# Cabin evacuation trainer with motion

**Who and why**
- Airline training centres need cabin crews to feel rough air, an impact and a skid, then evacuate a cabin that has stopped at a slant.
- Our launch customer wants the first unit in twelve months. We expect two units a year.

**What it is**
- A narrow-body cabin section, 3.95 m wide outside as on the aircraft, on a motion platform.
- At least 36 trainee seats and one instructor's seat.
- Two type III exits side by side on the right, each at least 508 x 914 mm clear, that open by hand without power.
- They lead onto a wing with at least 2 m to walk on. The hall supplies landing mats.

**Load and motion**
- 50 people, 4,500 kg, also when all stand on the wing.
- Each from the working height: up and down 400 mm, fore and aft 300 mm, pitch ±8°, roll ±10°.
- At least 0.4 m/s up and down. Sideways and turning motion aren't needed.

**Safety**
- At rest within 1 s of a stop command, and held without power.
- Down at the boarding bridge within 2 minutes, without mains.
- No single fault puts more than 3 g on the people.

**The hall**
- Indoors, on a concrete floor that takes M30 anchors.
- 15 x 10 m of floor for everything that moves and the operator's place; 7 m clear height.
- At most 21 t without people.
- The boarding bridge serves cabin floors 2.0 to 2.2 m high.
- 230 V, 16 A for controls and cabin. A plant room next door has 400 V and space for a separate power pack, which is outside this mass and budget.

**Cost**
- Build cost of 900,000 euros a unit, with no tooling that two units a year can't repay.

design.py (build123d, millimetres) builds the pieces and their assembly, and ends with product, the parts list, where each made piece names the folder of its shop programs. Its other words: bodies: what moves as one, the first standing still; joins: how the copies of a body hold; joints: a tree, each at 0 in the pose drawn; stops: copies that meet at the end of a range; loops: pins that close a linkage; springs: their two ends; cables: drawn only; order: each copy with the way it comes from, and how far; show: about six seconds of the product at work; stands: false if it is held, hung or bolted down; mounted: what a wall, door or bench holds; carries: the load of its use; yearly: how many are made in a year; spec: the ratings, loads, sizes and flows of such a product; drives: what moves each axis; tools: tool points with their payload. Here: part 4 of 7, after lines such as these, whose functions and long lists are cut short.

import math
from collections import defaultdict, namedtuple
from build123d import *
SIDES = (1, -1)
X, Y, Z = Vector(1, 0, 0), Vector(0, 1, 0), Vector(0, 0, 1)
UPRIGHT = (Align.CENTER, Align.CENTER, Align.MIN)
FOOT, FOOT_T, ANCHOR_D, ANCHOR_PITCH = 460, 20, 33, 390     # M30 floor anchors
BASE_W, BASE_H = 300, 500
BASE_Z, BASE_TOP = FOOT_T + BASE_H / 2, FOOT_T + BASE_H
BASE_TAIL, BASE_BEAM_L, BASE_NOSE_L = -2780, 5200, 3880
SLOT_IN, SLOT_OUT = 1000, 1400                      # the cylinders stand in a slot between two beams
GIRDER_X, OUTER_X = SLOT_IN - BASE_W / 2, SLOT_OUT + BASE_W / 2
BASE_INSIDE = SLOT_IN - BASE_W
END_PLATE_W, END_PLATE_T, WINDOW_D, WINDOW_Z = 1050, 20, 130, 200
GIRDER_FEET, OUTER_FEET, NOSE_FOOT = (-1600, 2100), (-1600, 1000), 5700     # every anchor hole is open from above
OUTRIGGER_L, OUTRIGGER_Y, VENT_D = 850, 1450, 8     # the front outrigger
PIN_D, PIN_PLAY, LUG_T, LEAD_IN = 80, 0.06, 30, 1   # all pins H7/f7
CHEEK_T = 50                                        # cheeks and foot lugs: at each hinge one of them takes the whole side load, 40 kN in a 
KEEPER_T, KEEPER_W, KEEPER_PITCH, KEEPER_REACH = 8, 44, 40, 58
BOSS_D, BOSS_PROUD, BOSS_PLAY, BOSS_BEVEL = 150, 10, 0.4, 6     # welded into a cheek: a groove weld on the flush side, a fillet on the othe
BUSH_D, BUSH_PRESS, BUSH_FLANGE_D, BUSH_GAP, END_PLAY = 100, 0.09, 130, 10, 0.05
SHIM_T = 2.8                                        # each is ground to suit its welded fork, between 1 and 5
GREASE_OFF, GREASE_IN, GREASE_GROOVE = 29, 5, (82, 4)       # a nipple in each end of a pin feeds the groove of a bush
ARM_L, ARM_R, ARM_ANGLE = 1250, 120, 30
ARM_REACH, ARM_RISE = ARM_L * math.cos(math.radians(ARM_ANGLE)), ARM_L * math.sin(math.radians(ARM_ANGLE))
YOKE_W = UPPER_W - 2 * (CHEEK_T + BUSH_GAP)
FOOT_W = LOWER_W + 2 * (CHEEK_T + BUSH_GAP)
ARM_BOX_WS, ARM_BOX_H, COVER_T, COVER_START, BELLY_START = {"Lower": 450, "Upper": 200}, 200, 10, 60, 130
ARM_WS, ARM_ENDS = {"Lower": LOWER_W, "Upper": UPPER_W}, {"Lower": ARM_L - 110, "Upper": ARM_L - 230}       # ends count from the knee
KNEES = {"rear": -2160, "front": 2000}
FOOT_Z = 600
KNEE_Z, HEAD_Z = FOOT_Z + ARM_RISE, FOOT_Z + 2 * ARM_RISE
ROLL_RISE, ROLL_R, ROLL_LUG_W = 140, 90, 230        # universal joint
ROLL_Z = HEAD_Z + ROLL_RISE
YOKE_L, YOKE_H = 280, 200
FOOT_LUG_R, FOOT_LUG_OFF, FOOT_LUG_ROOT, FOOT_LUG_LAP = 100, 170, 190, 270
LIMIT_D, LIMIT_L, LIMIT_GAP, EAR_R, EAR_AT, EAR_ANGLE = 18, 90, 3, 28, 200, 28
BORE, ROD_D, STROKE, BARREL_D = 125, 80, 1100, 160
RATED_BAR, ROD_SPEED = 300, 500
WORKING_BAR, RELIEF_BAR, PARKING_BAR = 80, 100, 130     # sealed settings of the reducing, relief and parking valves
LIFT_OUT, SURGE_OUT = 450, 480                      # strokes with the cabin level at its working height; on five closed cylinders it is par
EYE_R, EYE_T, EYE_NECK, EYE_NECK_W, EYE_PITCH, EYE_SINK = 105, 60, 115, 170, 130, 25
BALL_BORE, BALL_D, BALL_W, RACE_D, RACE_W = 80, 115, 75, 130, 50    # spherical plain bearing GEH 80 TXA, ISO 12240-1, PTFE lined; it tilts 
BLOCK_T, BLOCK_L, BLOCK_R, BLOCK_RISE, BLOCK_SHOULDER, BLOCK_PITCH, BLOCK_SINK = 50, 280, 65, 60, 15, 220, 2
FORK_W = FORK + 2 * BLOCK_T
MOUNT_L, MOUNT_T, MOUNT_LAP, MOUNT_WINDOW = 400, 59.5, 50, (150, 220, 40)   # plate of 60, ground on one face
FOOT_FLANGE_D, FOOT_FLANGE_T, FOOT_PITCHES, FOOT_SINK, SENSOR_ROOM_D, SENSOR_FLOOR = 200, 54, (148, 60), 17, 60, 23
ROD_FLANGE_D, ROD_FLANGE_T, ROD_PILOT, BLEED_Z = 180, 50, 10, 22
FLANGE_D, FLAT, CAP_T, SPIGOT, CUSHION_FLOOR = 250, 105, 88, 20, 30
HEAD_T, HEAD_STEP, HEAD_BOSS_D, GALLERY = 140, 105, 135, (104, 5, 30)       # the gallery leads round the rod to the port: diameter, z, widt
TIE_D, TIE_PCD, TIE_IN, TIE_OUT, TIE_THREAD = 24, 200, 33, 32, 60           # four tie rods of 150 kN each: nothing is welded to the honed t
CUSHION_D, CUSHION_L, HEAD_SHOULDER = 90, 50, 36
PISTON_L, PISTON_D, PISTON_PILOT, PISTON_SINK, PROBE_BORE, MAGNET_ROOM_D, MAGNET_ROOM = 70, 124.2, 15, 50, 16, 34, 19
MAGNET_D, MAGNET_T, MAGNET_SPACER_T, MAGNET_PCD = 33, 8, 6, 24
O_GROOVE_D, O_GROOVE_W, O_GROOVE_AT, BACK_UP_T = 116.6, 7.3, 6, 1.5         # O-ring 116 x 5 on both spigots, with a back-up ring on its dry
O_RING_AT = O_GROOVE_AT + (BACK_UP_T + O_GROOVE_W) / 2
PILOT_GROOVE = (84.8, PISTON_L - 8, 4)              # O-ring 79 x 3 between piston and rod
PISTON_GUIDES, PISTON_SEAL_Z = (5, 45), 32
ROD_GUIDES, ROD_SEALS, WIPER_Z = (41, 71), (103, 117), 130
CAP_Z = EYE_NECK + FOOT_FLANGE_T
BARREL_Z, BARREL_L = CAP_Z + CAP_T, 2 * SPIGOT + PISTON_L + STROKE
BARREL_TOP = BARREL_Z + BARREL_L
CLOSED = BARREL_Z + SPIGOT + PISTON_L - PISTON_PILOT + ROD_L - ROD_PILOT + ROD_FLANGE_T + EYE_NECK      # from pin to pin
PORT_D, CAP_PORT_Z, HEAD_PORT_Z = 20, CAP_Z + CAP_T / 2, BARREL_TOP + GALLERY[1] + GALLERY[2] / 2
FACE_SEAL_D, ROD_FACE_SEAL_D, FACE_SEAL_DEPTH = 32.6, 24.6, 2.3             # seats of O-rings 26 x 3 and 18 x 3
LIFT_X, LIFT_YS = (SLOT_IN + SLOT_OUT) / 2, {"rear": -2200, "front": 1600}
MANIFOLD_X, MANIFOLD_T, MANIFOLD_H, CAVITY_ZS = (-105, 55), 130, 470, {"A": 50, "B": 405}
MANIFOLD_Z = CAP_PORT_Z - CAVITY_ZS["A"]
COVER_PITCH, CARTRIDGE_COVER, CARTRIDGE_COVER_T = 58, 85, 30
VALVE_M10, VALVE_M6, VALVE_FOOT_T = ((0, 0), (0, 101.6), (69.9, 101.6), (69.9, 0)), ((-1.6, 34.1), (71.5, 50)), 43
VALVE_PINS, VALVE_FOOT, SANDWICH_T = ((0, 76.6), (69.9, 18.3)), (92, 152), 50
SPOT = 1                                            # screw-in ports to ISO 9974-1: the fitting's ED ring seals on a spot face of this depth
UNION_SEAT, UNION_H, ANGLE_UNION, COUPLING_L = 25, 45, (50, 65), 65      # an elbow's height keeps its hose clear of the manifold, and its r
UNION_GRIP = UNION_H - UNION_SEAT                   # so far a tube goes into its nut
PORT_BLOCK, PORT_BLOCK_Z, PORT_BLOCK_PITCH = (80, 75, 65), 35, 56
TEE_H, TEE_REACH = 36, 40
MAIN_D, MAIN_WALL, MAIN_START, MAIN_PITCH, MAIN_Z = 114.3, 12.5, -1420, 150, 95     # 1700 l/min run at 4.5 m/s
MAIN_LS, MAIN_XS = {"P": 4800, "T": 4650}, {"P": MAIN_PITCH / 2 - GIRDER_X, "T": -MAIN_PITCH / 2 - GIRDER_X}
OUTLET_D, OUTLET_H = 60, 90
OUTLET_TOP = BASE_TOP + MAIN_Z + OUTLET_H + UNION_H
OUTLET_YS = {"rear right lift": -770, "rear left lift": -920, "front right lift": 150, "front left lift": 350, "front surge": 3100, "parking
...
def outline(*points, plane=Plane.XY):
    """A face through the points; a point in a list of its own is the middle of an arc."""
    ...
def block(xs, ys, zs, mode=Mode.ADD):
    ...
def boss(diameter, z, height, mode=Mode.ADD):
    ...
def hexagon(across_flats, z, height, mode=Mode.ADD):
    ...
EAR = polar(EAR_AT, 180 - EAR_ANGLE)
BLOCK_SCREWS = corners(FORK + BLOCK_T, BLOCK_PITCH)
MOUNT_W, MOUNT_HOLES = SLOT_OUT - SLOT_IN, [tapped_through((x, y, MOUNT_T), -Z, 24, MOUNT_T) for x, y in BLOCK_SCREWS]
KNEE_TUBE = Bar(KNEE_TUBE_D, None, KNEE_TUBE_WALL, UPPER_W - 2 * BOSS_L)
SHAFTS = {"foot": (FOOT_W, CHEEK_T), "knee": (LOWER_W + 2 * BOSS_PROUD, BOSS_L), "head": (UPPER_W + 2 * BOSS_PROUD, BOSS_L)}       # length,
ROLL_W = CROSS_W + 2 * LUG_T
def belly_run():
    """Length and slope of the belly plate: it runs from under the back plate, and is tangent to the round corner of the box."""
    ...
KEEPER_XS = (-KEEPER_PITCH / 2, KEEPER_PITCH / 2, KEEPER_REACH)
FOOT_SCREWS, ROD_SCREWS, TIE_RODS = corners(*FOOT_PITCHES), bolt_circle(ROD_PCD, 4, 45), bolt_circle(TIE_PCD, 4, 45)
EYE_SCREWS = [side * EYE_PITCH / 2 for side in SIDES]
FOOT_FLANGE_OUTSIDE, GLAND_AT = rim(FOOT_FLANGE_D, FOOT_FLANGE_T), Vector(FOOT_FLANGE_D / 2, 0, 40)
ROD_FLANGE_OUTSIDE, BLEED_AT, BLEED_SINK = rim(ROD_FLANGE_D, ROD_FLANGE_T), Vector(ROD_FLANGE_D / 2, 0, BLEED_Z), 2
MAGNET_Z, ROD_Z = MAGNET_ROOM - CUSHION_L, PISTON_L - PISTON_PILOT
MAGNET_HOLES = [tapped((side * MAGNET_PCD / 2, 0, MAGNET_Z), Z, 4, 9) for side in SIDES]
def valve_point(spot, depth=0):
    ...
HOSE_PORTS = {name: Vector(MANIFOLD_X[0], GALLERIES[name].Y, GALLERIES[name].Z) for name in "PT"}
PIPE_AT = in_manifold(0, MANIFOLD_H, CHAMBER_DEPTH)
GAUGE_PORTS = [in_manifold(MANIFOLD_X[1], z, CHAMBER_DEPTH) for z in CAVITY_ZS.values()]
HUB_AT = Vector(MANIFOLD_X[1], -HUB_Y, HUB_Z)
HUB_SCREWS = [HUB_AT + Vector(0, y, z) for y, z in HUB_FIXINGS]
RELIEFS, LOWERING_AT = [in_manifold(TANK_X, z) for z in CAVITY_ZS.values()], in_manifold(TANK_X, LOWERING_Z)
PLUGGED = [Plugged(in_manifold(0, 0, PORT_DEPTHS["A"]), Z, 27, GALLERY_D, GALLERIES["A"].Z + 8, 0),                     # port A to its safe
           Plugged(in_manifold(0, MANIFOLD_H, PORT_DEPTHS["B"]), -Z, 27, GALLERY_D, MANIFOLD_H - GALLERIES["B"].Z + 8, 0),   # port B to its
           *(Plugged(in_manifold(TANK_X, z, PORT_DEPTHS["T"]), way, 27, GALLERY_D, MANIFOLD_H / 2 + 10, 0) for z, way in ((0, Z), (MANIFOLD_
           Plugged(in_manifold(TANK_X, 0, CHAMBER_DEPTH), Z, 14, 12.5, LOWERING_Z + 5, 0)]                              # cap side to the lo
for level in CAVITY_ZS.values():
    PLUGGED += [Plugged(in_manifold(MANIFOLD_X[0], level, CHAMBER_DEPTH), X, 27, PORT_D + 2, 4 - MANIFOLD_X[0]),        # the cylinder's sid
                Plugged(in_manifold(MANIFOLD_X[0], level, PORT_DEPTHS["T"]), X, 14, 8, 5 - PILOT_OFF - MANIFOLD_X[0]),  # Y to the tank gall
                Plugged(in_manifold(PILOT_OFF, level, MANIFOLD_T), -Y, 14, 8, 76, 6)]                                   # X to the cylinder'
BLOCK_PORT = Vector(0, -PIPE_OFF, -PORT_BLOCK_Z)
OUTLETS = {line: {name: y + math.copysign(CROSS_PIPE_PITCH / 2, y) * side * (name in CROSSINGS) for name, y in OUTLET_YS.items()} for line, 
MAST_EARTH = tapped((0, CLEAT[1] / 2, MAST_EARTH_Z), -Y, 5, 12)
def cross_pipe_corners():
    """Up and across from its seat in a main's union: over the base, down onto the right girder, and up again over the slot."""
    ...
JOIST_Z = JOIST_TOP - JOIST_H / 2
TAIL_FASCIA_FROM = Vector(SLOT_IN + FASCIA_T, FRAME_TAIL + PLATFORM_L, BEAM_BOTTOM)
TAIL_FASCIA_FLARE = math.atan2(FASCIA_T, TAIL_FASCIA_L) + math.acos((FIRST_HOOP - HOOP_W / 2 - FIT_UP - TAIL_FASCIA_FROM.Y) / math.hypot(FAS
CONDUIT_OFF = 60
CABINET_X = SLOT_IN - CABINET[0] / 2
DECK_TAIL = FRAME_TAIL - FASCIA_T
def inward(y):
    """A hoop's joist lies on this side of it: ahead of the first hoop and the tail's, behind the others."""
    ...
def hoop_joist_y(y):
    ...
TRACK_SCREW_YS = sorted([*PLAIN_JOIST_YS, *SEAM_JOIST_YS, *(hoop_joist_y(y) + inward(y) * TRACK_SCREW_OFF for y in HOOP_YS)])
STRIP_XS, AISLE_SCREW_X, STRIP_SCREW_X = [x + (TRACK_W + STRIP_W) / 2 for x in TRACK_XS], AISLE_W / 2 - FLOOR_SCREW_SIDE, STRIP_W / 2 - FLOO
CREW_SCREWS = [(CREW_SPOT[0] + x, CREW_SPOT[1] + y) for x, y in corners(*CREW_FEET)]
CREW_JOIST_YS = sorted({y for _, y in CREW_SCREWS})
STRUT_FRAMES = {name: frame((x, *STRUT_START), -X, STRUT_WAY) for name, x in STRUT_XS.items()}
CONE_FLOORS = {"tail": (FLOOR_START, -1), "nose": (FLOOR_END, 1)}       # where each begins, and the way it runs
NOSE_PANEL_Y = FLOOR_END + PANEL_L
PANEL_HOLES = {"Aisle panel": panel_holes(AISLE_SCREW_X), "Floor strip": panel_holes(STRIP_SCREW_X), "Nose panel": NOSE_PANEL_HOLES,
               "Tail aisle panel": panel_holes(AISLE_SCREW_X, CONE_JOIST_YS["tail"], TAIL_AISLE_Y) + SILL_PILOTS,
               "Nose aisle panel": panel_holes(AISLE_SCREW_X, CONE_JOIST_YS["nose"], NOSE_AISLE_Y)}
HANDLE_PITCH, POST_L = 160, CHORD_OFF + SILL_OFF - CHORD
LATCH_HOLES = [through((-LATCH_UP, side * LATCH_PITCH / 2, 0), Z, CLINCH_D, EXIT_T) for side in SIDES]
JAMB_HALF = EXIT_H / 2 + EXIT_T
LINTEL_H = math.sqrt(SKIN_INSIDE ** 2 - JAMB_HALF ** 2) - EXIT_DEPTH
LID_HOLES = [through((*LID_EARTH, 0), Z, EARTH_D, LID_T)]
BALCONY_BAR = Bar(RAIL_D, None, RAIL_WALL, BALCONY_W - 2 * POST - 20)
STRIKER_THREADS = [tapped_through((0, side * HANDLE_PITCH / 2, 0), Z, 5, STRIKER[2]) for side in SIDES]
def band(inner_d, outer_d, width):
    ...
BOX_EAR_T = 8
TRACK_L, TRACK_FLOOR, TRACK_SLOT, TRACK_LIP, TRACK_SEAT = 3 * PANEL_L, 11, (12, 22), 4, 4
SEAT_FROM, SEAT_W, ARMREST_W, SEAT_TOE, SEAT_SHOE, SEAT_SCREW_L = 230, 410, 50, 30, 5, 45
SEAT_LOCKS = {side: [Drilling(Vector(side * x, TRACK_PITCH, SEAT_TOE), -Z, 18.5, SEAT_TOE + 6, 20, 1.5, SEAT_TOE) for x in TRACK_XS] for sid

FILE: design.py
def make_seat_screw():
    """Shear plunger: its tip stands in a scallop and on the track's floor, so that it also jacks the shoe up against the lips."""
    with BuildPart() as piece:
        boss(SCALLOP_D - 0.4, -SEAT_SCREW_L, SEAT_SCREW_L)
        boss(20, -SEAT_TOE, SEAT_TOE)
        hexagon(24, 0, 10)
    return piece.part


def make_right_seat():
    """A triple seat on the floor's top, with a shoe and a shear plunger in each of two tracks."""
    pitch = SEAT_W + ARMREST_W
    side_view = Plane.YZ
    with BuildPart() as piece:
        for x in TRACK_XS:
            extrude(outline((0, 0), (450, 0), (450, SEAT_TOE), (400, 300), (60, 300), (130, SEAT_TOE), (0, SEAT_TOE), plane=side_view.offset(x - 15)), 30, dir=X)
            block((x - 5.5, x + 5.5), (2 * TRACK_PITCH, 450), (-TRACK_LIP, 0))
            block((x - 10, x + 10), (2 * TRACK_PITCH, 450), (-TRACK_LIP - SEAT_SHOE, -TRACK_LIP))
        block((SEAT_FROM, SEAT_FROM + 3 * pitch + ARMREST_W), (20, 440), (300, 340))
        for k in range(3):
            extrude(outline((20, 340), (460, 340), [(485, 400)], (450, 450), (100, 430), (-10, 880), (-30, 1070), [(-90, 1110)], (-140, 1060), (-20, 460),
                            plane=side_view.offset(SEAT_FROM + ARMREST_W + k * pitch + 5)), SEAT_W - 10, dir=X)
        for k in range(4):
            extrude(outline((20, 340), (90, 340), (70, 570), (400, 580), (400, 620), (0, 620), plane=side_view.offset(SEAT_FROM + k * pitch)), ARMREST_W, dir=X)
        drill(SEAT_LOCKS[1])
    return piece.part


def make_left_seat():
    with BuildPart() as piece:
        add(make_right_seat())
        mirror(about=Plane.YZ, mode=Mode.REPLACE)
    return piece.part


def make_crew_seat():
    """A single seat on two runners, facing +Y. The console on its arm is open below."""
    half, (w, length, h), (x, y, top) = SEAT_W / 2, CONSOLE, CONSOLE_TOP
    with BuildPart() as piece:
        for side in SIDES:
            with Locations((side * CREW_FEET[0] / 2, 0)):
                Box(50, CREW_FEET[1] + 60, CREW_RUNNER_T, align=UPRIGHT)
                Box(30, CREW_FEET[1] - 90, 300, align=UPRIGHT)
            extrude(outline((-200, 300), (-130, 300), (-150, 570), (180, 580), (180, 620), (-220, 620), plane=Plane.YZ.offset(side * half)), ARMREST_W, dir=side * X)
        extrude(outline((-200, 300), (240, 300), [(265, 380)], (230, 450), (-120, 430), (-200, 880), (-210, 1110), [(-260, 1150)], (-310, 1100), (-240, 460),
                        plane=Plane.YZ), half, both=True)
        with Locations((x, y, top - h)):
            Box(w, length, h, align=UPRIGHT)
            Box(w - 2 * CONSOLE_T, length - 2 * CONSOLE_T, h - CONSOLE_T, align=UPRIGHT, mode=Mode.SUBTRACT)
        drill([*(through((x, y + off, top), -Z, BUTTON_HOLE, CONSOLE_T) for off in CONSOLE_CONTROLS.values()),
               *(through((*spot, 0), Z, CLEAR[8], CREW_RUNNER_T) for spot in corners(*CREW_FEET))])
    return piece.part


WOOFER, WOOFER_FOOT_T = (450, 580, 520), 6


def make_subwoofer():
    """It stands on two steel runners."""
    with BuildPart() as piece:
        Box(*WOOFER, align=UPRIGHT)
        with Locations(*((side * WOOFER_FEET[0] / 2, 0) for side in SIDES)):
            Box(60, WOOFER_FEET[1] + 40, WOOFER_FOOT_T, align=UPRIGHT)
        with Locations((0, 0, WOOFER[2] - 80)):
            Cone(60, 190, 80, align=UPRIGHT, mode=Mode.SUBTRACT)
        drill([through((*spot, 0), Z, CLEAR[8], WOOFER_FOOT_T) for spot in corners(*WOOFER_FEET)])
    return piece.part


LIGHT = (70, 800, 45)


def make_light():
    with BuildPart() as piece:
        Box(*LIGHT, align=UPRIGHT)
        fillet(piece.faces().sort_by(Axis.Z)[-1].edges().filter_by(Axis.Y), 20)
    return piece.part


def make_exit_latch():
    """The hatch's bolt stands in its pocket. Its solenoid only keeps that bolt from being pulled, and never moves it. Drawn without its pawl"""
    hatch = FOAM_FITTED + HATCH_T
    with BuildPart() as piece:
        Box(LATCH_W, LATCH_PITCH - 24, LATCH_H, align=UPRIGHT)
        Box(LATCH_W, LATCH_PITCH + 16, UNIT_FLANGE_T, align=UPRIGHT)
        block((LATCH_W / 2 - CATCH_IN - 3, LATCH_W / 2), (-CATCH_W / 2 - 2, CATCH_W / 2 + 2), (hatch + CATCH_ZS[0] - 2, hatch + CATCH_ZS[1]), Mode.SUBTRACT)
        drill([through((0, side * LATCH_PITCH / 2, 0), Z, CLEAR[5], UNIT_FLANGE_T) for side in SIDES])
    return piece.part


PULL_CASE_END, PULL_COLLAR_XS, PULL_COLLAR_W = 20, (-60, -54), 40
SPRING_SEAT_X, SPRING_SLOT_W = 10, BOLT_SPRING_D + 1.5
SPRING_ENDS = [Vector(x, 0, sum(CATCH_ZS) / 2) for x in (SPRING_SEAT_X, SPRING_SEAT_X - BOLT_SPRING_L)]


def make_pull_case():
    """It sits at the top of a hatch. A lug reaches into the bolt's slot and seats the spring that keeps the bolt thrown."""
    guide = (CATCH_ZS[0] - 0.1, CATCH_ZS[1] + 0.1)
    with BuildPart() as piece:
        block((2 - PULL_IN, PULL_CASE_END), (-35, 35), (0, CATCH_ZS[1] + 10))
        Box(30, HANDLE_PITCH + 20, STRIKER[2], align=UPRIGHT)
        for xs, width in (((-PULL_IN, PULL_CASE_END), CATCH_W), ((PULL_COLLAR_XS[0], PULL_COLLAR_XS[1] + CATCH_THROW), PULL_COLLAR_W)):
            block(xs, (-width / 2 - 0.1, width / 2 + 0.1), guide, Mode.SUBTRACT)
        block((SPRING_SEAT_X, PULL_CASE_END - 1), (-BOLT_SPRING_D / 2, BOLT_SPRING_D / 2), guide)
        drill(STRIKER_THREADS)
    return piece.part


def make_pull_bolt():
    """A hand in its grip pulls it down with about 100 N, against spring and seal, and then holds the hatch by it; its bevel lets the hatch be pushed shut."""
    (low, high), tip, grip = CATCH_ZS, -PULL_IN - HATCH_PLAY - CATCH_IN, PULL_CASE_END + 2
    with BuildPart() as piece:
        extrude(outline((tip, high), (tip, high - 2), (tip + high - low - 2, low), (grip, low), (grip, high), plane=Plane.XZ), CATCH_W / 2, both=True)
        block(PULL_COLLAR_XS, (-PULL_COLLAR_W / 2, PULL_COLLAR_W / 2), CATCH_ZS)
        block((SPRING_ENDS[1].X, PULL_CASE_END), (-SPRING_SLOT_W / 2, SPRING_SLOT_W / 2), CATCH_ZS, Mode.SUBTRACT)
        with BuildSketch(Plane.XY.offset(low)):
            with Locations((grip + 28, 0)):
                RectangleRounded(56, 120, 20)
                RectangleRounded(32, 96, 8, mode=Mode.SUBTRACT)
        extrude(amount=high - low)
    return piece.part


def make_pull_spring():
    return band(BOLT_SPRING_D - 2 * BOLT_SPRING_WIRE, BOLT_SPRING_D, BOLT_SPRING_L)


HANDLE_THREADS = [tapped((0, side * HANDLE_PITCH / 2, 0), Z, 5, 14) for side in SIDES]


def make_handle():
    with BuildPart() as piece:
        Box(20, HANDLE_PITCH + 20, 50, align=UPRIGHT)
        Box(20, HANDLE_PITCH - 20, 35, align=UPRIGHT, mode=Mode.SUBTRACT)
        drill(HANDLE_THREADS)
    return piece.part


HINGE_LEAF, HINGE_OFF = 45, 16


def make_hinge_leaf():
    """The fixed part of a weld-on torque hinge: its leaf lies on the wall, its end knuckles hold the pin."""
    with BuildPart() as piece:
        boss(10, -HINGE_L / 2, HINGE_L)
        block((HINGE_D / 2 + 4, HINGE_LEAF), (-HINGE_OFF, 5 - HINGE_OFF), (-HINGE_L / 2, HINGE_L / 2))
        for z in (-HINGE_L / 2, HINGE_L / 2 - 100):
            boss(HINGE_D, z, 100)
            block((0, HINGE_LEAF), (-HINGE_OFF, 0), (z, z + 100))
    return piece.part


def make_hinge_knuckle():
    half = HINGE_L / 2 - 100.1
    with BuildPart() as piece:
        boss(HINGE_D, -half, 2 * half)
        block((-HINGE_LEAF - 20, 0), (DOOR_T + 1 - HINGE_OFF, -5), (-half, half))
        boss(10.1, -half, 2 * half, Mode.SUBTRACT)
    return piece.part


# ================================================================ how it goes together
PLACES, BODIES, JOINS = defaultdict(list), defaultdict(list, base=[]), []
JOINTS, LOOPS, STOPS, SPRINGS, DRIVES, CABLES = [], [], [], [], [], []


class Job:
    """An assembly that is built in steps, in a frame of its own."""

    def __init__(self, name, body, at=Location()):
        self.name, self.body, self.at, self.steps = name, body, at, []

    def point(self, spot):
        return (self.at * Pos(Vector(spot))).position

    def way(self, direction):
        return (self.point(direction) - self.at.position).normalized()

    def step(self, copies, way, travel, **words):
        self.steps.append({"put": list(copies), **({"from": self.way(way), "travel": travel} if way else {}), **words})

    def put(self, piece, places, way=None, travel=100, body=None, in_place=None, **joins):
        """Adds one copy, or a list of them, and joins each to the copies named under weld, press and so on."""
        copies = []
        for place in places if isinstance(places, list) else [places]:
            PLACES[piece].append(self.at * place)
            copies.append(f"{piece}-{len(PLACES[piece])}")
            BODIES[body or self.body].append(copies[-1])
            JOINS.extend([copies[-1], other, kind] for kind, others in joins.items() for other in others)
        self.step(copies, way, travel, **({"in_place": in_place} if in_place else {}))
        return copies

    def together(self):
        """The last two steps are one."""
        self.steps[-2]["put"] = self.steps[-2]["put"] + self.steps[-1]["put"]
        self.steps.pop()

    def by_way_of(self, *moves):
        """The last step takes several straight moves, listed from its place outward."""
        self.steps[-1] = {"put": self.steps[-1]["put"], "path": [self.way(move) * move.length for move in moves]}

    def screws(self, piece, spots, out, travel, body=None):
        return self.put(piece, [Plane(Vector(spot), z_dir=out).location for spot in spots], out, travel, body)

    def fit(self, job, way=None, travel=100):
        self.steps.append({"group": job.name, "steps": job.steps})
        self.step([f"@{job.name}"], way, travel)


def along_y(x, y, z):
    """For a bar that starts here and runs forward, its +Y up."""
    return frame((x, y, z), -X, Y)


def along_x(x, y, z):
    return frame((x, y, z), Y, X)


def facing_aft(x, y, z):
    """For an upright plate whose X runs across, and whose thickness runs aft."""
    return frame((x, y, z), X, -Y)


def facing_right(x, y, z):
    """For an upright plate whose X runs forward."""
    return frame((x, y, z), Y, X)


def fork(job, piece, top, width, way, thickness=LUG_T, **joins):
    """Two lugs in line; top is the outer face of the one that takes the keeper."""
    return [job.put(piece, top * Pos(0, 0, -depth), way, 700, **joins)[0] for depth in (thickness, width)]


def shim(job, top, width, way, body, thickness=LUG_T):
    """A thrust shim against the inner face of each lug of a fork."""
    job.put("Thrust shim", [top * Pos(0, 0, -depth) for depth in (thickness + SHIM_T, width - thickness)], way, 250, body)


def pin_up(job, piece, top, width, body):
    out = Plane(top).z_dir
    job.put(piece, top * Pos(0, 0, -width), out, width + 10, body)
    job.put("Keeper", top, out, 30, body)
    job.screws("Keeper screw, thread lock", [(top * Pos(x, 0, KEEPER_T)).position for x in KEEPER_XS], out, 30, body)
    if piece != "Cylinder pin":
        for z, way in ((0, out), (-width, -out)):
            job.screws("Grease nipple", [(top * Pos(0, GREASE_OFF, z)).position], way, 10, body)


def limit_sensor(job, top, spot, width, thickness):
    """In the lug of a fork that has no keeper; it is screwed in to its gap and locked by a nut."""
    for piece, z in (("Limit sensor", thickness + BUSH_GAP - LIMIT_GAP), ("Sensor nut", 0)):
        job.screws(piece, [(top * Pos(*spot, z - width)).position], -Plane(top).z_dir, LIMIT_L)


def clinch(job, sheet, at, holes, thickness):
    nuts = [at * Plane(hole.at + hole.along * thickness, z_dir=hole.along).location for hole in holes if hole.d == CLINCH_D]
    job.put("Clinch nut", nuts, Plane(nuts[0]).z_dir, 10, press=sheet)


def earth_stud(job, sheet, holes, thickness):
    for hole in holes:
        if hole.d == EARTH_D:
            job.put("Earth stud", Plane(hole.at + hole.along * thickness, z_dir=-hole.along).location, hole.along, 20, press=sheet)
            job.screws("Earth nut", [hole.at], -hole.along, 20)


def put_clinched(parent, piece, fold, at, way, **joins):
    """Folded sheet, with its nuts and stud pressed in beforehand."""
    job = Job(f"{piece.lower()} {len(PLACES[piece]) + 1}", parent.body, parent.at * at)
    sheet = job.put(piece, Pos(), **joins)
    clinch(job, sheet, Pos(), fold.holes, fold.t)
    earth_stud(job, sheet, fold.holes, fold.t)
    parent.fit(job, way, fold.lip + 70)
    return sheet


def plug_up(job, piece, ends):
    """ends: a tube and its mouth. The plugs go in when all is welded and painted."""
    for tube, mouth in ends:
        job.put(piece, mouth, Plane(mouth).z_dir, 3 * PLUG_L, press=[tube])


def stop_button(job, at, thickness, piece="Stop button"):
    out = Plane(at).z_dir
    job.put(piece, at, out, 60)
    job.put("Button nut", at * Pos(0, 0, -thickness - 6), -out, 50)


def mount_unit(job, name, at):
    out = Plane(at).z_dir
    job.put(name, at, out, 300)
    job.screws("Short screw", [(at * Pos(side * UNIT_PITCH / 2, 0, UNIT_FLANGE_T)).position for side in SIDES], out, 20)


def mount_from_behind(job, piece, screw, at, thickness):
    out = Plane(at).z_dir
    job.put(piece, at, out, 60)
    job.screws(screw, [(at * Pos(0, side * HANDLE_PITCH / 2, -thickness)).position for side in SIDES], -out, 25)


LINK_YS = {name: knee + ARM_REACH for name, knee in KNEES.items()}
Leg = namedtuple("Leg", "foot top out at")           # at: Z along the cylinder, X along its pins, its valves toward -Y


def leg_between(foot, top, out, across=X):
    return Leg(foot, top, out, frame(foot, across, (top - foot).normalized()))


# The lifts turn their valves toward the open length of the slot; those of the surge cylinder hang under it, so that their weight keeps it from turning
LEGS = {f"{station} {hand} lift": leg_between(Vector(side * LIFT_X, y, LIFT_Z), Vector(side * LIFT_X, y, LIFT_TOP), LIFT_OUT, math.copysign(1, y) * X)
        for station, y in LIFT_YS.items() for hand, side in (("right", 1), ("left", -1))}
LEGS["front surge"] = leg_between(SURGE_FOOT, SURGE_TOP, SURGE_OUT)
SURGE_FORK_W = MOUNT_W + 2 * LUG_T
FOOT_FORKS = {name: facing_right(FOOT_W / 2, y, FOOT_Z) for name, y in LINK_YS.items()}
ROLL_FORKS = {name: frame((0, y - ROLL_W / 2, ROLL_Z), Z, -Y) for name, y in LINK_YS.items()}
BOX_AT = Pos(*DESK, FOOT_T + DESK_POST_L + BOX_PLATE_T)
ACCUMULATOR_AT = facing_right(PAD[2] - BASE_INSIDE, ACCUMULATOR_Y, BASE_Z)


def pin_frames(leg):
    """At the lower and the upper pin, with Z from the mount toward the cylinder."""
    return leg.at, leg.at * frame(Z * (CLOSED + leg.out), X, -Z)


def put_mount(job, piece, at, way, held):
    return job.put(piece, at * Pos(0, 0, -BLOCK_RISE - MOUNT_T), way, 700, weld=held)


def screw_blocks(job, leg, at, body):
    """At a lift's foot the screws are brought along the slot and under the valves; the others come from the side."""
    pin = Plane(at)
    for x, y in BLOCK_SCREWS:
        spot = (at * Pos(x, y, BLOCK_SHOULDER - BLOCK_SINK)).position
        job.screws("Block screw", [spot], pin.z_dir, 114, body)
        if not leg.foot.X:
            job.by_way_of(pin.z_dir * 114, X * math.copysign(3000, spot.X))
        elif body == "base":
            job.by_way_of(Z * 114, pin.y_dir * math.copysign(420, y), Z * 2500)
        else:
            job.by_way_of(-Z * 400, X * math.copysign(2000, spot.X))


def build_base(job):
    middle, outer = BASE_TAIL + BASE_BEAM_L, SLOT_OUT + BASE_W
    outrigger_ys = (BASE_TAIL + BASE_W / 2, OUTRIGGER_Y)
    beams, noses = {}, {}
    for side in SIDES:
        for x, foot_ys in ((GIRDER_X, GIRDER_FEET), (OUTER_X, OUTER_FEET)):
            feet = job.put("Foot plate", [Pos(side * x, y) for y in foot_ys], Z)
            beams[side * x] = job.put("Base beam", along_y(side * x, BASE_TAIL, BASE_Z), Z, 600, weld=feet)
        pair = beams[side * GIRDER_X] + beams[side * OUTER_X]
        for y, way in ((BASE_TAIL, -Y), (middle + END_PLATE_T, Y)):
            at = frame((side * (BASE_INSIDE + END_PLATE_W / 2), y - END_PLATE_T * (side < 0), BASE_Z), side * X, -side * Y)
            end = job.put("Base end plate", at, way, weld=pair)
        foot = job.put("Foot plate", Pos(side * GIRDER_X, NOSE_FOOT), Z)
        noses[side] = job.put("Base nose beam", along_y(side * GIRDER_X, middle + END_PLATE_T, BASE_Z), Z, 600, weld=foot + end)
        job.put("Beam cap", frame((side * GIRDER_X, middle + END_PLATE_T + BASE_NOSE_L, BASE_Z), X, Y), Y, weld=noses[side])
    for y in outrigger_ys:
        foot = job.put("Foot plate", Pos(outer + OUTRIGGER_L - FOOT / 2, y), Z)
        beam = job.put("Outrigger", along_x(outer, y, BASE_Z), Z, 600, weld=foot + beams[OUTER_X])
        job.put("Beam cap", along_x(outer + OUTRIGGER_L, y, BASE_Z), X, weld=beam)
    lug_to_beam = FOOT_LUG_OFF + BASE_W / 2
    carried = {LINK_YS[name] + lug_to_beam: ("Foot lug", top, FOOT_W, Z, CHEEK_T) for name, top in FOOT_FORKS.items()}
    carried[SURGE_FOOT.Y + lug_to_beam] = ("Surge lug", facing_right(*(SURGE_FOOT + X * SURGE_FORK_W / 2)), SURGE_FORK_W, Z)
    for y in (*outrigger_ys, *carried):
        girders = noses[1] + noses[-1] if y > middle else beams[GIRDER_X] + beams[-GIRDER_X]
        cross = job.put("Base cross beam", along_x(-BASE_INSIDE, y, BASE_Z), Z, 600, weld=girders)
        if y in carried:
            lugs = fork(job, *carried[y], weld=cross)
        if abs(y - MAST_Y) < BASE_W / 2:
            mast = job.put("Cable mast", Pos(LOOP_X, MAST_Y, BASE_TOP), Z, weld=cross)
            job.put("Cable cleat", Pos(LOOP_X, MAST_Y, BASE_TOP + MAST_L), Z, weld=mast)
    for name, leg in LEGS.items():
        side = math.copysign(1, leg.foot.X)
        put_mount(job, "Mount", leg.at, Plane(leg.at).z_dir, beams[side * GIRDER_X] + beams[side * OUTER_X] if "lift" in name else lugs)
    clamps = [Pos(-GIRDER_X, y, BASE_TOP + MAIN_Z) for y in CLAMP_YS]
    for y, at in zip(CLAMP_YS, clamps):
        job.put("Clamp base", at, Z, weld=noses[-1] if y > middle else beams[-GIRDER_X])
    cross_clamps = [frame((CROSS_CLAMP_X, OUTLET_YS[name], BASE_TOP + CROSS_PIPE_Z), Y) for name in CROSSINGS]
    job.put("Cross clamp base", cross_clamps, Z, weld=beams[GIRDER_X])
    job.put("Accumulator pad", [ACCUMULATOR_AT * Pos(side * ACCUMULATOR_FEET[0] / 2, 0, -PAD[2]) for side in SIDES], X, weld=noses[-1])
    job.screws("Short screw", [Vector(LOOP_X, MAST_Y, BASE_TOP) + MAST_EARTH.at], Y, 15)
    job.put("Parking accumulator", ACCUMULATOR_AT, Z, 600)
    job.screws("Keeper screw, thread lock", [(ACCUMULATOR_AT * Pos(x, y, KEEPER_T)).position for x, y in corners(*ACCUMULATOR_FEET)], X, 30)
    job.by_way_of(X * 300, Z * 1200)
    pipes, unions = zip(*(build_main(job, line, piece) for line, piece in (("P", "Main pipe"), ("T", "Return pipe"))))
    job.put("Clamp top", clamps, Z, clamp=pipes)
    job.screws("Clamp screw", [at.position + Z * (PIPE_CLAMP[2] - CLAMP_SINK) for at in clamps], Z, 120)
    for name, at in zip(CROSSINGS, cross_clamps):
        pair = [put_cross_pipe(job, line, name, held[name]) for line, held in zip("PT", unions)]
        job.put("Cross clamp top", at, Z, clamp=pair)
        job.screws("Cross clamp screw, thread lock", [at.position + Z * CROSS_CLAMP[2]], Z, 50)


def outlet_face(line, name):
    """Where a union seals on a main; an elbow's hose leaves along +Y."""
    return Pos(MAIN_XS[line], OUTLETS[line][name], OUTLET_TOP - UNION_H) * Rot(0, 0, -SURGE_HOSE_AIM * ("surge" in name))


def port_face(line, name):
    """Where an elbow seals on a cylinder's manifold; its hose leaves along +Y."""
    return frame(HOSE_PORTS[line] + X * SPOT, -Y, -X) * Rot(0, 0, -SURGE_HOSE_DIPS[line] * ("surge" in name))


def build_main(main, line, piece):
    """Welded and pressure-tested on the bench, where it can be turned under the torch; then laid into its clamps."""
    job = Job(piece.lower(), "base", Pos(MAIN_XS[line], 0, BASE_TOP + MAIN_Z))
    pipe = job.put(piece, along_y(0, MAIN_START, 0))
    job.put("Pipe cap", facing_aft(0, MAIN_START, 0), -Y, weld=pipe)
    job.put("Supply flange", along_y(0, MAIN_START + MAIN_LS[line], 0), Y, weld=pipe)
    job.put("Pipe outlet", [Pos(0, y) for y in OUTLETS[line].values()], Z, weld=pipe)
    upright = {name: y for name, y in OUTLETS[line].items() if "surge" not in name}
    unions = job.screws("Union", [(0, y, OUTLET_H) for y in upright.values()], Z, 40)
    job.put("Angle union", job.at.inverse() * outlet_face(line, "front surge"), Z, 40)
    main.fit(job, Z, 400)
    return pipe[0], dict(zip(upright, unions))


def put_cross_pipe(job, line, name, union):
    """At each end a nut drives a cutting ring into it"""
    seat, (up, across) = outlet_face(line, name).position + Z * UNION_SEAT, cross_pipe_corners()[-1]
    pipe = job.put("Cross pipe", frame(seat, Z, Y), Z, 400, crimp=[union])
    job.put("Pipe coupling", Pos(seat + Vector(across, 0, up - UNION_GRIP)), Z, 40, crimp=pipe)
    return pipe[0]


def build_desk(job):
    foot = job.put("Foot plate", Pos(*DESK), Z)
    post = job.put("Desk post", Pos(*DESK, FOOT_T), Z, weld=foot)
    job.put("Box plate", BOX_AT * Pos(0, 0, -BOX_PLATE_T), Z, weld=post)
    job.screws("Short screw", [(BOX_AT * Pos(*DESK_EARTH)).position], Z, 15)


def build_control_box(main):
    job = Job("control box", "base", BOX_AT)
    job.put("Control box", Pos())
    for name, y in BOX_UNITS.items():
        mount_unit(job, name, Pos(0, y, BOX_FLOOR))
    job.screws("Short screw", [(*BOX_EARTH, BOARD_Z)], Z, 15)
    job.put("Stop board", Pos(0, BOARD_Y, BOARD_Z), Z, 200)
    job.screws("Board screw", [(x, BOARD_Y + y, BOARD_Z + BOARD_T) for x, y in corners(*BOARD_FIXINGS)], Z, 20)
    lid = Job("control lid", "base", BOX_AT * Pos(0, 0, BOX[2]))
    earth_stud(lid, lid.put("Control lid", Pos()), LID_HOLES, LID_T)
    for piece, at in BOX_CONTROLS.items():
        stop_button(lid, Pos(*at, LID_T), LID_T, piece)
    job.fit(lid, Z)
    job.screws("Long screw", [(x, y, BOX[2] + LID_T) for x, y in corners(*LID_FIXINGS)], Z, 25)
    main.fit(job, Z, 300)
    main.screws("Box screw", [job.point((x, y, BOX_EAR_T)) for x, y in corners(*BOX_FIXINGS)], Z, 25)

def build_arm(name, at, kind):
    """Y runs from the bushes to the pin, Z toward the arm's back. It is welded in a jig and line-bored before the bushes go in."""
    job, width, end = Job(name, name, at), ARM_WS[kind], ARM_ENDS[kind]
    knee = Pos(0, ARM_L) * Rot(0, 0, 180) if kind == "Lower" else Pos()
    inside = width / 2 - CHEEK_T
    box = job.put(f"{kind} arm box", knee * along_x(-inside, end - ARM_BOX_WS[kind] / 2, ARM_R - ARM_BOX_H / 2))
    cheeks, bosses = [], []
    for side in SIDES:
        cheeks += job.put("Cheek", frame((side * inside, 0, 0), Y, side * X), side * X, weld=box)
        bosses += job.put("Bush boss", frame((side * width / 2, 0, 0), Y, -side * X), side * X, weld=cheeks[-1:])
        job.put("Pin boss", frame((side * inside, ARM_L, 0), -Y, side * X), side * X, weld=cheeks[-1:])
    if kind == "Upper":
        job.put("Knee tube", along_x(-KNEE_TUBE.length / 2, 0, 0), -Y, 250, weld=bosses)      # with 309L filler
    back = job.put(f"{kind} arm plate", knee * Pos(0, (COVER_START + end) / 2, ARM_R), Z, weld=cheeks + box)
    if kind == "Lower":
        length, slope = belly_run()
        job.put("Lower arm belly", knee * Pos(0, BELLY_START, ARM_R - FIT_UP) * Rot(-slope, 0, 0) * Pos(0, length / 2, -COVER_T), -Z, 300, weld=cheeks + box + back)
    for side, holder in zip(SIDES, bosses):
        job.put("Bush", frame((side * (width / 2 - LUG_T), 0, 0), Y, side * X), side * X, 50, press=[holder])
    return job, at * frame((width / 2 + BOSS_PROUD, ARM_L, 0), -Y, X)


def build_yoke(name, at):
    job = Job(name, name, at)
    seats = [frame((side * (YOKE_W / 2 - LUG_T), 0, 0), Y, side * X) for side in SIDES]
    seats += [frame((0, side * (YOKE_L / 2 - LUG_T), ROLL_RISE), -side * X, side * Y) for side in SIDES]
    plates = job.put("Yoke side", seats[0])
    for place in seats[2:]:
        plates += job.put("Yoke plate", place, -X, weld=plates[:1])
    plates.insert(1, job.put("Yoke side", seats[1], -X, weld=plates[1:])[0])
    for place, holder in zip(seats, plates):
        job.put("Bush", place, Plane(place).z_dir, 50, press=[holder])
    return job


def build_link(main, name):
    """A knee link takes the side load: it lets the roll pin go up and down, fore and aft, but not across."""
    foot, knee, head = Vector(0, LINK_YS[name], FOOT_Z), Vector(0, KNEES[name], KNEE_Z), Vector(0, LINK_YS[name], HEAD_Z)
    lower, knee_fork = build_arm(f"{name} lower arm", Pos(foot) * Rot(180 - ARM_ANGLE, 0, 0), "Lower")
    upper, head_fork = build_arm(f"{name} upper arm", Pos(knee) * Rot(ARM_ANGLE, 0, 0), "Upper")
    yoke = build_yoke(f"{name} yoke", Pos(head))
    carrier = "base"
    for job, joint, at, top in ((lower, "foot", foot, FOOT_FORKS[name]), (upper, "knee", knee, knee_fork), (yoke, "head", head, head_fork)):
        width, fork_t = SHAFTS[joint]
        main.fit(job, Z, 1000)
        shim(main, top, width, {"foot": Z, "knee": -Y, "head": Y}[joint], carrier, fork_t)
        pin_up(main, f"{joint.title()} shaft", top, width, carrier)
        JOINTS.append({"name": f"{name} {joint}", "type": "hinge", "on": carrier, "moves": job.body, "at": at, "axis": X})
        carrier = job.body
    limit_sensor(main, FOOT_FORKS[name], EAR, FOOT_W, CHEEK_T)


def build_eye(name, at, body, pin_body):
    job = Job(name, body, at)
    eye = job.put("Eye", Pos())
    job.put("Bearing race", Pos(), Z, 80, press=eye)
    job.put("Bearing ball", Pos(), Z, 80, pin_body)
    job.together()
    job.put("Snap ring", Pos(0, 0, RACE_W / 2), Z, 40, snap=eye)
    return job


def hang_eye(job, at, body):
    """Two spacers and two blocks on the eye's pin; at: the pin, with Z toward the cylinder."""
    top = at * facing_right(FORK_W / 2, 0, 0)
    out = Plane(top).z_dir
    for side in SIDES:
        job.put("Spacer", top * frame((0, 0, (side * BALL_W - FORK_W) / 2), X, side * Z), side * out, 150, body)
    for depth, way in ((FORK_W, -out), (BLOCK_T, out)):
        job.put("Pin block", top * Pos(0, 0, -depth), way, 150, body)
    pin_up(job, "Cylinder pin", top, FORK_W, body)


def build_piston(name, at, body):
    job = Job(name, body, at)
    piston = job.put("Piston", Pos())
    job.put("Piston seal", Pos(0, 0, PISTON_SEAL_Z + 0.4), Z, 120)
    job.put("Piston guide", [Pos(0, 0, z + 0.1) for z in PISTON_GUIDES], in_place="wound")       # cut strips, laid round once and drawn closed
    job.put("Piston O-ring", Pos(0, 0, PILOT_GROOVE[1] + PILOT_GROOVE[2] / 2), Z, 70)
    job.put("Rod", Pos(0, 0, ROD_Z), Z, 80)
    job.screws("Piston screw, thread lock", [(x, y, PISTON_SINK - CUSHION_L) for x, y in ROD_SCREWS], -Z, 140)
    job.put("Magnet spacer", Pos(0, 0, MAGNET_Z - MAGNET_SPACER_T), -Z, 40)
    job.put("Position magnet", Pos(0, 0, MAGNET_Z - MAGNET_SPACER_T - MAGNET_T), -Z, 40)
    job.screws("Magnet screw, thread lock", [hole.at - Z * (MAGNET_SPACER_T + MAGNET_T) for hole in MAGNET_HOLES], -Z, 40)
    return job, piston[0]


def build_head(name, at, body):
    job = Job(name, body, at)
    head = job.put("Head", Pos())
    job.put("Back-up ring", Pos(0, 0, -O_GROOVE_AT - BACK_UP_T), -Z, 60)
    job.put("Head O-ring", Pos(0, 0, -O_RING_AT), -Z, 60)
    job.put("Rod guide", [Pos(0, 0, z + 0.1) for z in ROD_GUIDES], in_place="wound")       # cut strips as on the piston
    for z in ROD_SEALS:
        job.put("Rod seal", Pos(0, 0, z + 0.4), Z, 60)
    job.put("Wiper", Pos(0, 0, WIPER_Z + 0.3), Z, 30)
    return job, head


def build_valve_block(name, at, body):
    job, block_z = Job(name, body, at), HEAD_PORT_Z - MANIFOLD_Z
    job.put("Manifold", Pos())
    for way in PLUGGED:
        job.screws("Gallery plug" if way.m == 27 else "Pilot plug", [way.at + way.along * way.sink], -way.along, 30)
    rod_relief, lowering = ("Surge relief valve", "Surge lowering valve") if "surge" in name else ("Relief valve", "Lowering valve")
    for piece, spot in zip(("Relief valve", rod_relief, lowering), (*RELIEFS, LOWERING_AT)):
        job.screws(piece, [spot + Y * SPOT], -Y, 90)
    for line in HOSE_PORTS:
        job.put("Angle union", port_face(line, name), -X, 30)
    lower = job.screws("Union", [PIPE_AT], Z, 30)
    pipe = job.put("Transfer pipe", Pos(PIPE_AT + Z * UNION_SEAT), Z, 40, crimp=lower)        # a nut drives a cutting ring into it
    top = Job(f"{name} port", body, at * Pos(0, 0, block_z))
    top.put("Port block", Pos())
    top.put("Union", frame(BLOCK_PORT + Z * SPOT, X, -Z), -Z, 30, crimp=pipe)
    job.fit(top, Z, 40)
    job.screws("Port O-ring", [(0, 1.5 - FACE_SEAL_DEPTH, z) for z in (CAVITY_ZS["A"], block_z)], Y, 20)
    return job


def build_foot(name, at, body):
    job = Job(name, body, at)
    job.put("Foot flange", Pos(0, 0, EYE_NECK))
    job.screws("Cable gland", [GLAND_AT + Z * EYE_NECK], X, 20)
    job.fit(build_eye(f"{name} eye", at * facing_right(0, 0, 0), body, "base"), -Z)
    job.screws("Eye screw", [(0, y, CAP_Z - EYE_SINK) for y in EYE_SCREWS], Z, 100)
    return job


def transducer_seats(name):
    return GAUGE_PORTS[0], GAUGE_PORTS[1] + X * TEE_H * ("surge" in name)


def build_cylinder(main, name, leg):
    barrel, rod, axis, at = f"{name} barrel", f"{name} rod", Plane(leg.at).z_dir, leg.at
    job, top = Job(name, barrel, at), frame(Z * (CLOSED + leg.out), X, -Z)
    cap = job.put("Cap", Pos(0, 0, CAP_Z))
    job.put("Back-up ring", Pos(0, 0, BARREL_Z + O_GROOVE_AT), Z, 60)
    job.put("Head O-ring", Pos(0, 0, BARREL_Z + O_RING_AT), Z, 60)
    tube = job.put("Barrel", Pos(0, 0, BARREL_Z), Z)
    job.screws("Tie rod", [(x, y, BARREL_Z - TIE_IN) for x, y in TIE_RODS], Z, 60)
    piston_job, piston = build_piston(f"{name} piston", at * Pos(0, 0, BARREL_Z + SPIGOT + leg.out), rod)
    job.fit(piston_job, Z, BARREL_L)
    head_job, head = build_head(f"{name} head", at * Pos(0, 0, BARREL_TOP), barrel)
    job.fit(head_job, Z, leg.out + 250)
    for piece, z in (("Tie washer", HEAD_STEP), ("Tie nut", HEAD_STEP + WASHERS[TIE_D][2])):
        job.screws(piece, [(x, y, BARREL_TOP + z) for x, y in TIE_RODS], Z, 60)
    job.put("Position transducer", Pos(0, 0, CAP_Z), -Z, STROKE + 200)
    job.fit(build_foot(f"{name} foot", at, barrel), -Z)
    job.screws("Foot screw", [(x, y, EYE_NECK + FOOT_SINK) for x, y in FOOT_SCREWS], -Z, 100)
    hang_eye(job, Pos(), "base")

    flange_z = CLOSED + leg.out - EYE_NECK - ROD_FLANGE_T
    end = Job(f"{name} rod end", rod, at * Pos(0, 0, flange_z))
    end.put("Rod flange", Pos())
    end.put("Rod O-ring", Pos(0, 0, ROD_PILOT + FACE_SEAL_DEPTH - 1.5), -Z, 30)
    end.screws("Bleed valve", [BLEED_AT - X * BLEED_SINK], X, 30)
    job.fit(end, Z)
    job.screws("Rod screw", [(x, y, flange_z + ROD_FLANGE_T - FOOT_SINK) for x, y in ROD_SCREWS], Z, 80, rod)
    job.fit(build_eye(f"{name} rod eye", at * top * facing_right(0, 0, 0), rod, "cabin"), Z)
    job.screws("Eye screw", [(0, y, flange_z + EYE_SINK) for y in EYE_SCREWS], -Z, 100, rod)
    hang_eye(job, top, "cabin")

    origin, face = Vector(0, -FLAT, MANIFOLD_Z), -FLAT - MANIFOLD_T
    job.fit(build_valve_block(f"{name} manifold", at * Pos(origin), barrel), -Y)
    job.screws("Port block screw", [(side * PORT_BLOCK_PITCH / 2, -FLAT - PORT_BLOCK[1], HEAD_PORT_Z) for side in SIDES], -Y, 100)
    for screw, level in zip(("Manifold screw", "Cover screw"), CAVITY_ZS.values()):
        job.put("Safety valve", facing_aft(0, face, MANIFOLD_Z + level), -Y)
        job.screws(screw, [(x, face - CARTRIDGE_COVER_T, MANIFOLD_Z + level + z) for x, z in corners(COVER_PITCH, COVER_PITCH)], -Y, 200)
    for k, piece in enumerate(("Reducing valve", "Flow limiter", "Proportional valve")):
        job.put(piece, facing_aft(*(origin + valve_point((0, 0), -k * SANDWICH_T))), -Y)
    for piece, spots in (("Valve screw", VALVE_M10), ("Small valve screw", VALVE_M6)):
        job.screws(piece, [origin + valve_point(spot, -2 * SANDWICH_T - VALVE_FOOT_T) for spot in spots], -Y, 180)
    if "surge" in name:
        job.put("Parking tee", facing_right(*(origin + GAUGE_PORTS[1])), X, 30)
    job.screws("Pressure transducer", [origin + port for port in transducer_seats(name)], X, 30)
    job.put("Sensor hub", facing_right(*(origin + HUB_AT)), X)
    job.screws("Short screw", [origin + spot + X * UNIT_FLANGE_T for spot in HUB_SCREWS], X, 40)

    main.fit(job, axis, 800)
    screw_blocks(main, leg, at, "base")
    area = math.pi / 4 * BORE ** 2, math.pi / 4 * (BORE ** 2 - ROD_D ** 2)
    JOINTS.append({"name": f"{name} eye", "type": "ball", "on": "base", "moves": barrel, "at": leg.foot, "axis": X})
    JOINTS.append({"name": name, "type": "slide", "on": barrel, "moves": rod, "at": job.point((0, 0, BARREL_TOP)), "axis": axis, "range": [-leg.out, STROKE - leg.out]})
    LOOPS.append({"between": [rod, "cabin"], "type": "ball", "at": leg.top, "axis": X})
    STOPS.extend([{"joint": name, "at": -leg.out, "between": [piston, cap[0]]}, {"joint": name, "at": STROKE - leg.out, "between": [piston, head[0]]}])
    # Rated is the pull and peak the push at the reduced pressure. The brake is a seat valve on each side of the piston, which shuts without power
    DRIVES.append({"joint": name, "by": [tube[0], piston], "rated": round(area[1] * WORKING_BAR / 10, -3), "peak": round(area[0] * WORKING_BAR / 10, -3), "speed": ROD_SPEED, "brake": True})


HOOP_BOLTS = {y: HOOP_BOLT for y in HOOP_YS} | {TAIL_HOOP: END_BOLT, NOSE_HOOP: END_BOLT}


def build_frame():
    job, joint_y, side_start = Job("floor frame", "cabin"), FRAME_TAIL + MAIN_BEAM_L, FIRST_HOOP + HOOP_W / 2 + SIDE_CAP[2]
    mains, crosses, joists = {}, {}, {}

    def main_beams(side):
        for k, y in enumerate((FRAME_TAIL, joint_y)):
            held = [cross[0] for at, cross in crosses.items() if (at > joint_y) == k]
            mains[side, k] = job.put("Main beam", along_y(side * (SLOT_IN - BEAM_W / 2), y, BEAM_Z), side * X if mains else None, weld=held + mains.get((side, k - 1), []))

    def beams_at(y, sides=SIDES):
        return [mains[side, int(y > joint_y)][0] for side in sides]

    main_beams(1)
    for y in (*END_CROSS_YS, *LIFT_CROSS_YS, *LINK_YS.values(), SURGE_BEAM_Y):
        crosses[y] = job.put("Cross beam", along_x(-FRAME_INSIDE, y, BEAM_Z), -X, weld=beams_at(y, [1]))
        for name in LINK_YS:
            if y == LINK_YS[name]:
                fork(job, "Roll lug", ROLL_FORKS[name], ROLL_W, -Z, weld=crosses[y])
    main_beams(-1)
    lugs = fork(job, "Surge lug", frame(SURGE_TOP + X * SURGE_FORK_W / 2, -Y, X), SURGE_FORK_W, -Z, weld=crosses[SURGE_BEAM_Y])
    surge_top = pin_frames(LEGS["front surge"])[1]
    put_mount(job, "Mount", surge_top, Plane(surge_top).z_dir, lugs)
    mouths = []
    for name, at in STRUT_FRAMES.items():
        gusset = job.put("Strut gusset", facing_right(STRUT_XS[name] - GUSSET_T / 2, 0, 0), -Y, weld=crosses[END_CROSS_YS[1]])
        mouths.append((job.put(name, at, -Z, 300, weld=gusset)[0], at * Pos(0, 0, STRUT_LS[name])))
    for side in SIDES:
        ties = [job.put("Tie beam", along_x(SLOT_IN if side > 0 else -SLOT_OUT, y, BEAM_Z), side * X, weld=beams_at(y, [side]))[0] for y in TIE_YS]
        beam = mains[side, "side"] = job.put("Side beam", along_y(side * (SLOT_OUT + BEAM_W / 2), side_start, BEAM_Z), side * X, weld=ties)
        for leg in LEGS.values():
            if leg.foot.X * side > 0:
                put_mount(job, "Top mount", pin_frames(leg)[1], Z, beam + beams_at(leg.top.Y, [side]))
        for y, way in ((side_start + SIDE_BEAM_L + SIDE_CAP[2], Y), (side_start, -Y)):
            cap = job.put("Side cap", frame((side * SLOT_OUT, y - SIDE_CAP[2] * (side < 0), BEAM_Z), side * X, -side * Y), way, weld=beam)
        leg = job.put("Hoop leg" if side > 0 else "Short hoop leg", frame((0, FIRST_HOOP, AXIS_Z), Z, side * Y) * Rot(0, 0, HOOP_ARC + 0.1), -Y, weld=cap)
        fascia = job.put("Side fascia", facing_right(SLOT_IN if side > 0 else -SLOT_IN - FASCIA_T, FRAME_TAIL + PLATFORM_L / 2, BEAM_BOTTOM + FASCIA_H / 2), side * X, weld=mains[side, 0])
        run = Vector(side * math.sin(TAIL_FASCIA_FLARE), math.cos(TAIL_FASCIA_FLARE))
        middle = Vector(side * TAIL_FASCIA_FROM.X, TAIL_FASCIA_FROM.Y, BEAM_BOTTOM + TAIL_FASCIA_H / 2) + run * TAIL_FASCIA_L / 2
        job.put("Tail fascia", frame(middle, run, run.cross(Z) * side) * Pos(0, 0, -FASCIA_T), side * X, weld=fascia + leg)
    for y in SPAR_YS.values():
        job.put("Wing hanger", facing_aft(0, y + SPAR_T + HANGER_T, 0), -Z, 600, weld=mains[1, "side"] + beams_at(y, [1]))
    for piece, length, ys in (("Hoop joist", LONG_JOIST, map(hoop_joist_y, HOOP_YS[1:-1])), ("Outer hoop joist", LONG_JOIST, map(hoop_joist_y, (HOOP_YS[0], HOOP_YS[-1]))),
                              ("Track joist", LONG_JOIST, PLAIN_JOIST_YS), ("Seam joist", LONG_JOIST, SEAM_JOIST_YS), ("Nose joist", NOSE_JOIST_L, CONE_JOIST_YS["nose"]),
                              ("Tail joist", TAIL_JOIST_L, CONE_JOIST_YS["tail"]), ("Deck joist", SHORT_JOIST, SHORT_JOIST_YS), ("Crew joist", SHORT_JOIST, CREW_JOIST_YS),
                              ("End joist", SHORT_JOIST, map(hoop_joist_y, (TAIL_HOOP, NOSE_HOOP)))):
        for y in ys:
            under = beams_at(y) + (mains[1, "side"] + mains[-1, "side"]) * (length == LONG_JOIST)
            way = inward(y - HOOP_W - JOIST_W)      # the track screws of a hoop's joist lie away from the hoop
            joists[y] = job.put(piece, frame((-way * length / 2, y, JOIST_Z), way * Y, way * X), Z, weld=under)[0]
    for y, (x, z) in HOOP_BOLTS.items():
        job.put("Joist sleeve", [along_y(side * x, hoop_joist_y(y) - JOIST_W / 2, z) for side in SIDES], Y, weld=[joists[hoop_joist_y(y)]])
    conduit_x = SLOT_OUT + BEAM_W + CONDUIT_OFF
    clips = [job.put("Conduit clip", facing_aft(conduit_x, y, CONDUIT_Z), X, 300, weld=mains[1, "side"])[0] for y in CONDUIT_CLIPS]
    job.put("Conduit", along_y(conduit_x, CONDUIT_YS[0], CONDUIT_Z), Y, 2500, weld=clips)

    end = job.put("End fascia", facing_aft(0, FRAME_TAIL, BEAM_BOTTOM + FASCIA_H / 2), -Y, weld=beams_at(FRAME_TAIL))
    balcony = job.put("Balcony fascia", Pos(0, DECK_TAIL - BALCONY_L, BEAM_BOTTOM), -Y, weld=end)
    deck = job.put("Deck", Pos(0, DECK_TAIL, JOIST_TOP), Z, weld=end + balcony + [joists[y] for y in SHORT_JOIST_YS[:2]])
    job.screws("Short screw", [(*DECK_EARTH, JOIST_TOP)], -Z, 15)
    job.put("Plinth", [along_y(side * CABINET_X + k * PLINTH_PITCH / 2, CABINET_Y - CABINET[1] / 2, DECK_Z + PLINTH_H / 2) for side in SIDES for k in SIDES], Z, weld=deck)
    post_x, post_y = (BALCONY_BAR.length + POST) / 2, DECK_TAIL - BALCONY_L + POST / 2 + 10
    posts = job.put("Balcony post", [Pos(side * post_x, post_y, DECK_Z) for side in SIDES], Z, weld=deck)
    job.put("Toe board", facing_aft(0, post_y, DECK_Z + TOE_BOARD_H / 2), -Y, weld=posts)
    job.put("Balcony bar", [along_x(-BALCONY_BAR.length / 2, post_y, DECK_Z + z) for z in BALCONY_RAIL_ZS], -Y, weld=posts)
    tops = []
    for side, post in zip(SIDES, posts):
        inner = job.put("Balcony post", Pos(side * post_x, post_y + POST + BALCONY_RETURN, DECK_Z), Z, weld=deck)
        job.put("Return bar", [along_y(side * post_x, post_y + POST / 2, DECK_Z + z) for z in BALCONY_RAIL_ZS[::3]], side * X, weld=inner + [post])
        tops += [(tube, Pos(side * post_x, y, DECK_Z + BALCONY_POST_L)) for tube, y in ((post, post_y), (inner[0], post_y + POST + BALCONY_RETURN))]
    plug_up(job, "Balcony plug", tops)
    plug_up(job, "Strut grip", mouths)
    return job, joists


def lay_floor(job, joists):
    def panel(piece, at, start, length=PANEL_L):
        job.put(piece, at, Z, glue=[joist for y, joist in joists.items() if start - JOIST_W / 2 + 10 < y < start + length + JOIST_W / 2 - 10])      # on a bead of polyurethane
        if piece in PANEL_HOLES:
            job.screws("Floor screw, thread lock", [(at * Pos(hole.at)).position for hole in PANEL_HOLES[piece] if hole.countersink], Z, 40)

    for k, piece in enumerate(("Tail aisle panel", *["Aisle panel"] * 3, "Nose aisle panel"), -1):
        panel(piece, Pos(0, FLOOR_START + (k + 0.5) * PANEL_L, JOIST_TOP), FLOOR_START + k * PANEL_L)
    for side, seat_name in zip(SIDES, ("Right seat", "Left seat")):
        for x, strip_x in zip(TRACK_XS, STRIP_XS):
            job.put("Seat track", Pos(side * x, FLOOR_START, JOIST_TOP), Z)
            job.screws("Track screw, thread lock", [(side * x, y, JOIST_TOP + TRACK_SEAT) for y in TRACK_SCREW_YS], Z, 40)
            for start in (FLOOR_START + k * PANEL_L for k in range(3)):
                panel("Floor strip", Pos(side * strip_x, start + PANEL_L / 2, JOIST_TOP), start)
        for y in SEAT_YS:
            job.put(seat_name, Pos(0, y, FLOOR_Z), Y, FLOOR_END - y + 50)
            job.screws("Seat screw", [(lock.at.X, y + lock.at.Y, JOIST_TOP + TRACK_FLOOR + SEAT_SCREW_L) for lock in SEAT_LOCKS[side]], Z, 60)
        for cone, (y, way) in CONE_FLOORS.items():
            up, middle = side * way, Vector(side * WOOFER_X, WOOFER_YS[cone], FLOOR_Z)
            panel(f"{cone.title()} wedge", frame((side * AISLE_W / 2, y, JOIST_TOP if up > 0 else FLOOR_Z), side * X, up * Z), min(y, y + way * PANEL_L))
            job.put("Subwoofer", Pos(middle), Z)
            job.screws("Woofer screw, thread lock", [middle + Vector(*spot, WOOFER_FOOT_T) for spot in corners(*WOOFER_FEET)], Z, 45)
    panel("Nose panel", Pos(0, NOSE_PANEL_Y, JOIST_TOP), NOSE_PANEL_Y, NOSE_PANEL[0])
    crew = Job("crew seat", "cabin", frame((*CREW_SPOT, FLOOR_Z), -X))
    crew.put("Crew seat", Pos())
    for piece, off in CONSOLE_CONTROLS.items():
        stop_button(crew, Pos(Vector(CONSOLE_TOP) + Y * off), CONSOLE_T, piece)
    job.fit(crew, Z)
    job.screws("Crew screw, thread lock", [(x, y, FLOOR_Z + CREW_RUNNER_T) for x, y in CREW_SCREWS], Z, 45)


def around(y, angle, z=AXIS_Z):
    """The fuselage's axis at y, with Z turned from the crown toward the wing."""
    return Pos(0, y, z) * Rot(0, angle, 0)


def build_exit_frame(name, at):
    job = Job(name, "cabin", at)
    exit_ring = job.put("Exit ring", Pos(0, 0, -EXIT_T))
    clinch(job, exit_ring, Pos(0, 0, -EXIT_T), LATCH_HOLES, EXIT_T)
    jambs = job.put("Jamb", [facing_aft(0, y, 0) for y in (-EXIT_W / 2, EXIT_W / 2 + EXIT_T)], Z, weld=exit_ring)
    job.put("Jamb", [facing_aft(0, side * (SHORT_BAY - HOOP_W - EXIT_T) / 2 + EXIT_T / 2, 0) for side in SIDES], Z, weld=exit_ring)       # these two lie against the hoops
    job.put("Lintel", [facing_right(x, 0, LINTEL_H / 2) for x in (EXIT_H / 2, -JAMB_HALF)], Z, weld=exit_ring + jambs)
    lip, shelf, t, length = HATCH_REST
    job.put("Hatch rest", frame((EXIT_H / 2 + HATCH_LAP + t, -length / 2, -EXIT_T - shelf), -X, Y), -Z, weld=exit_ring)
    beside = EXIT_W / 2 + HATCH_LAP + HATCH_PLAY
    job.put("Hatch rest", [frame((side * length / 2, side * beside, -EXIT_T), side * Y, -side * X) for side in SIDES], -Z, weld=exit_ring)
    return job, exit_ring
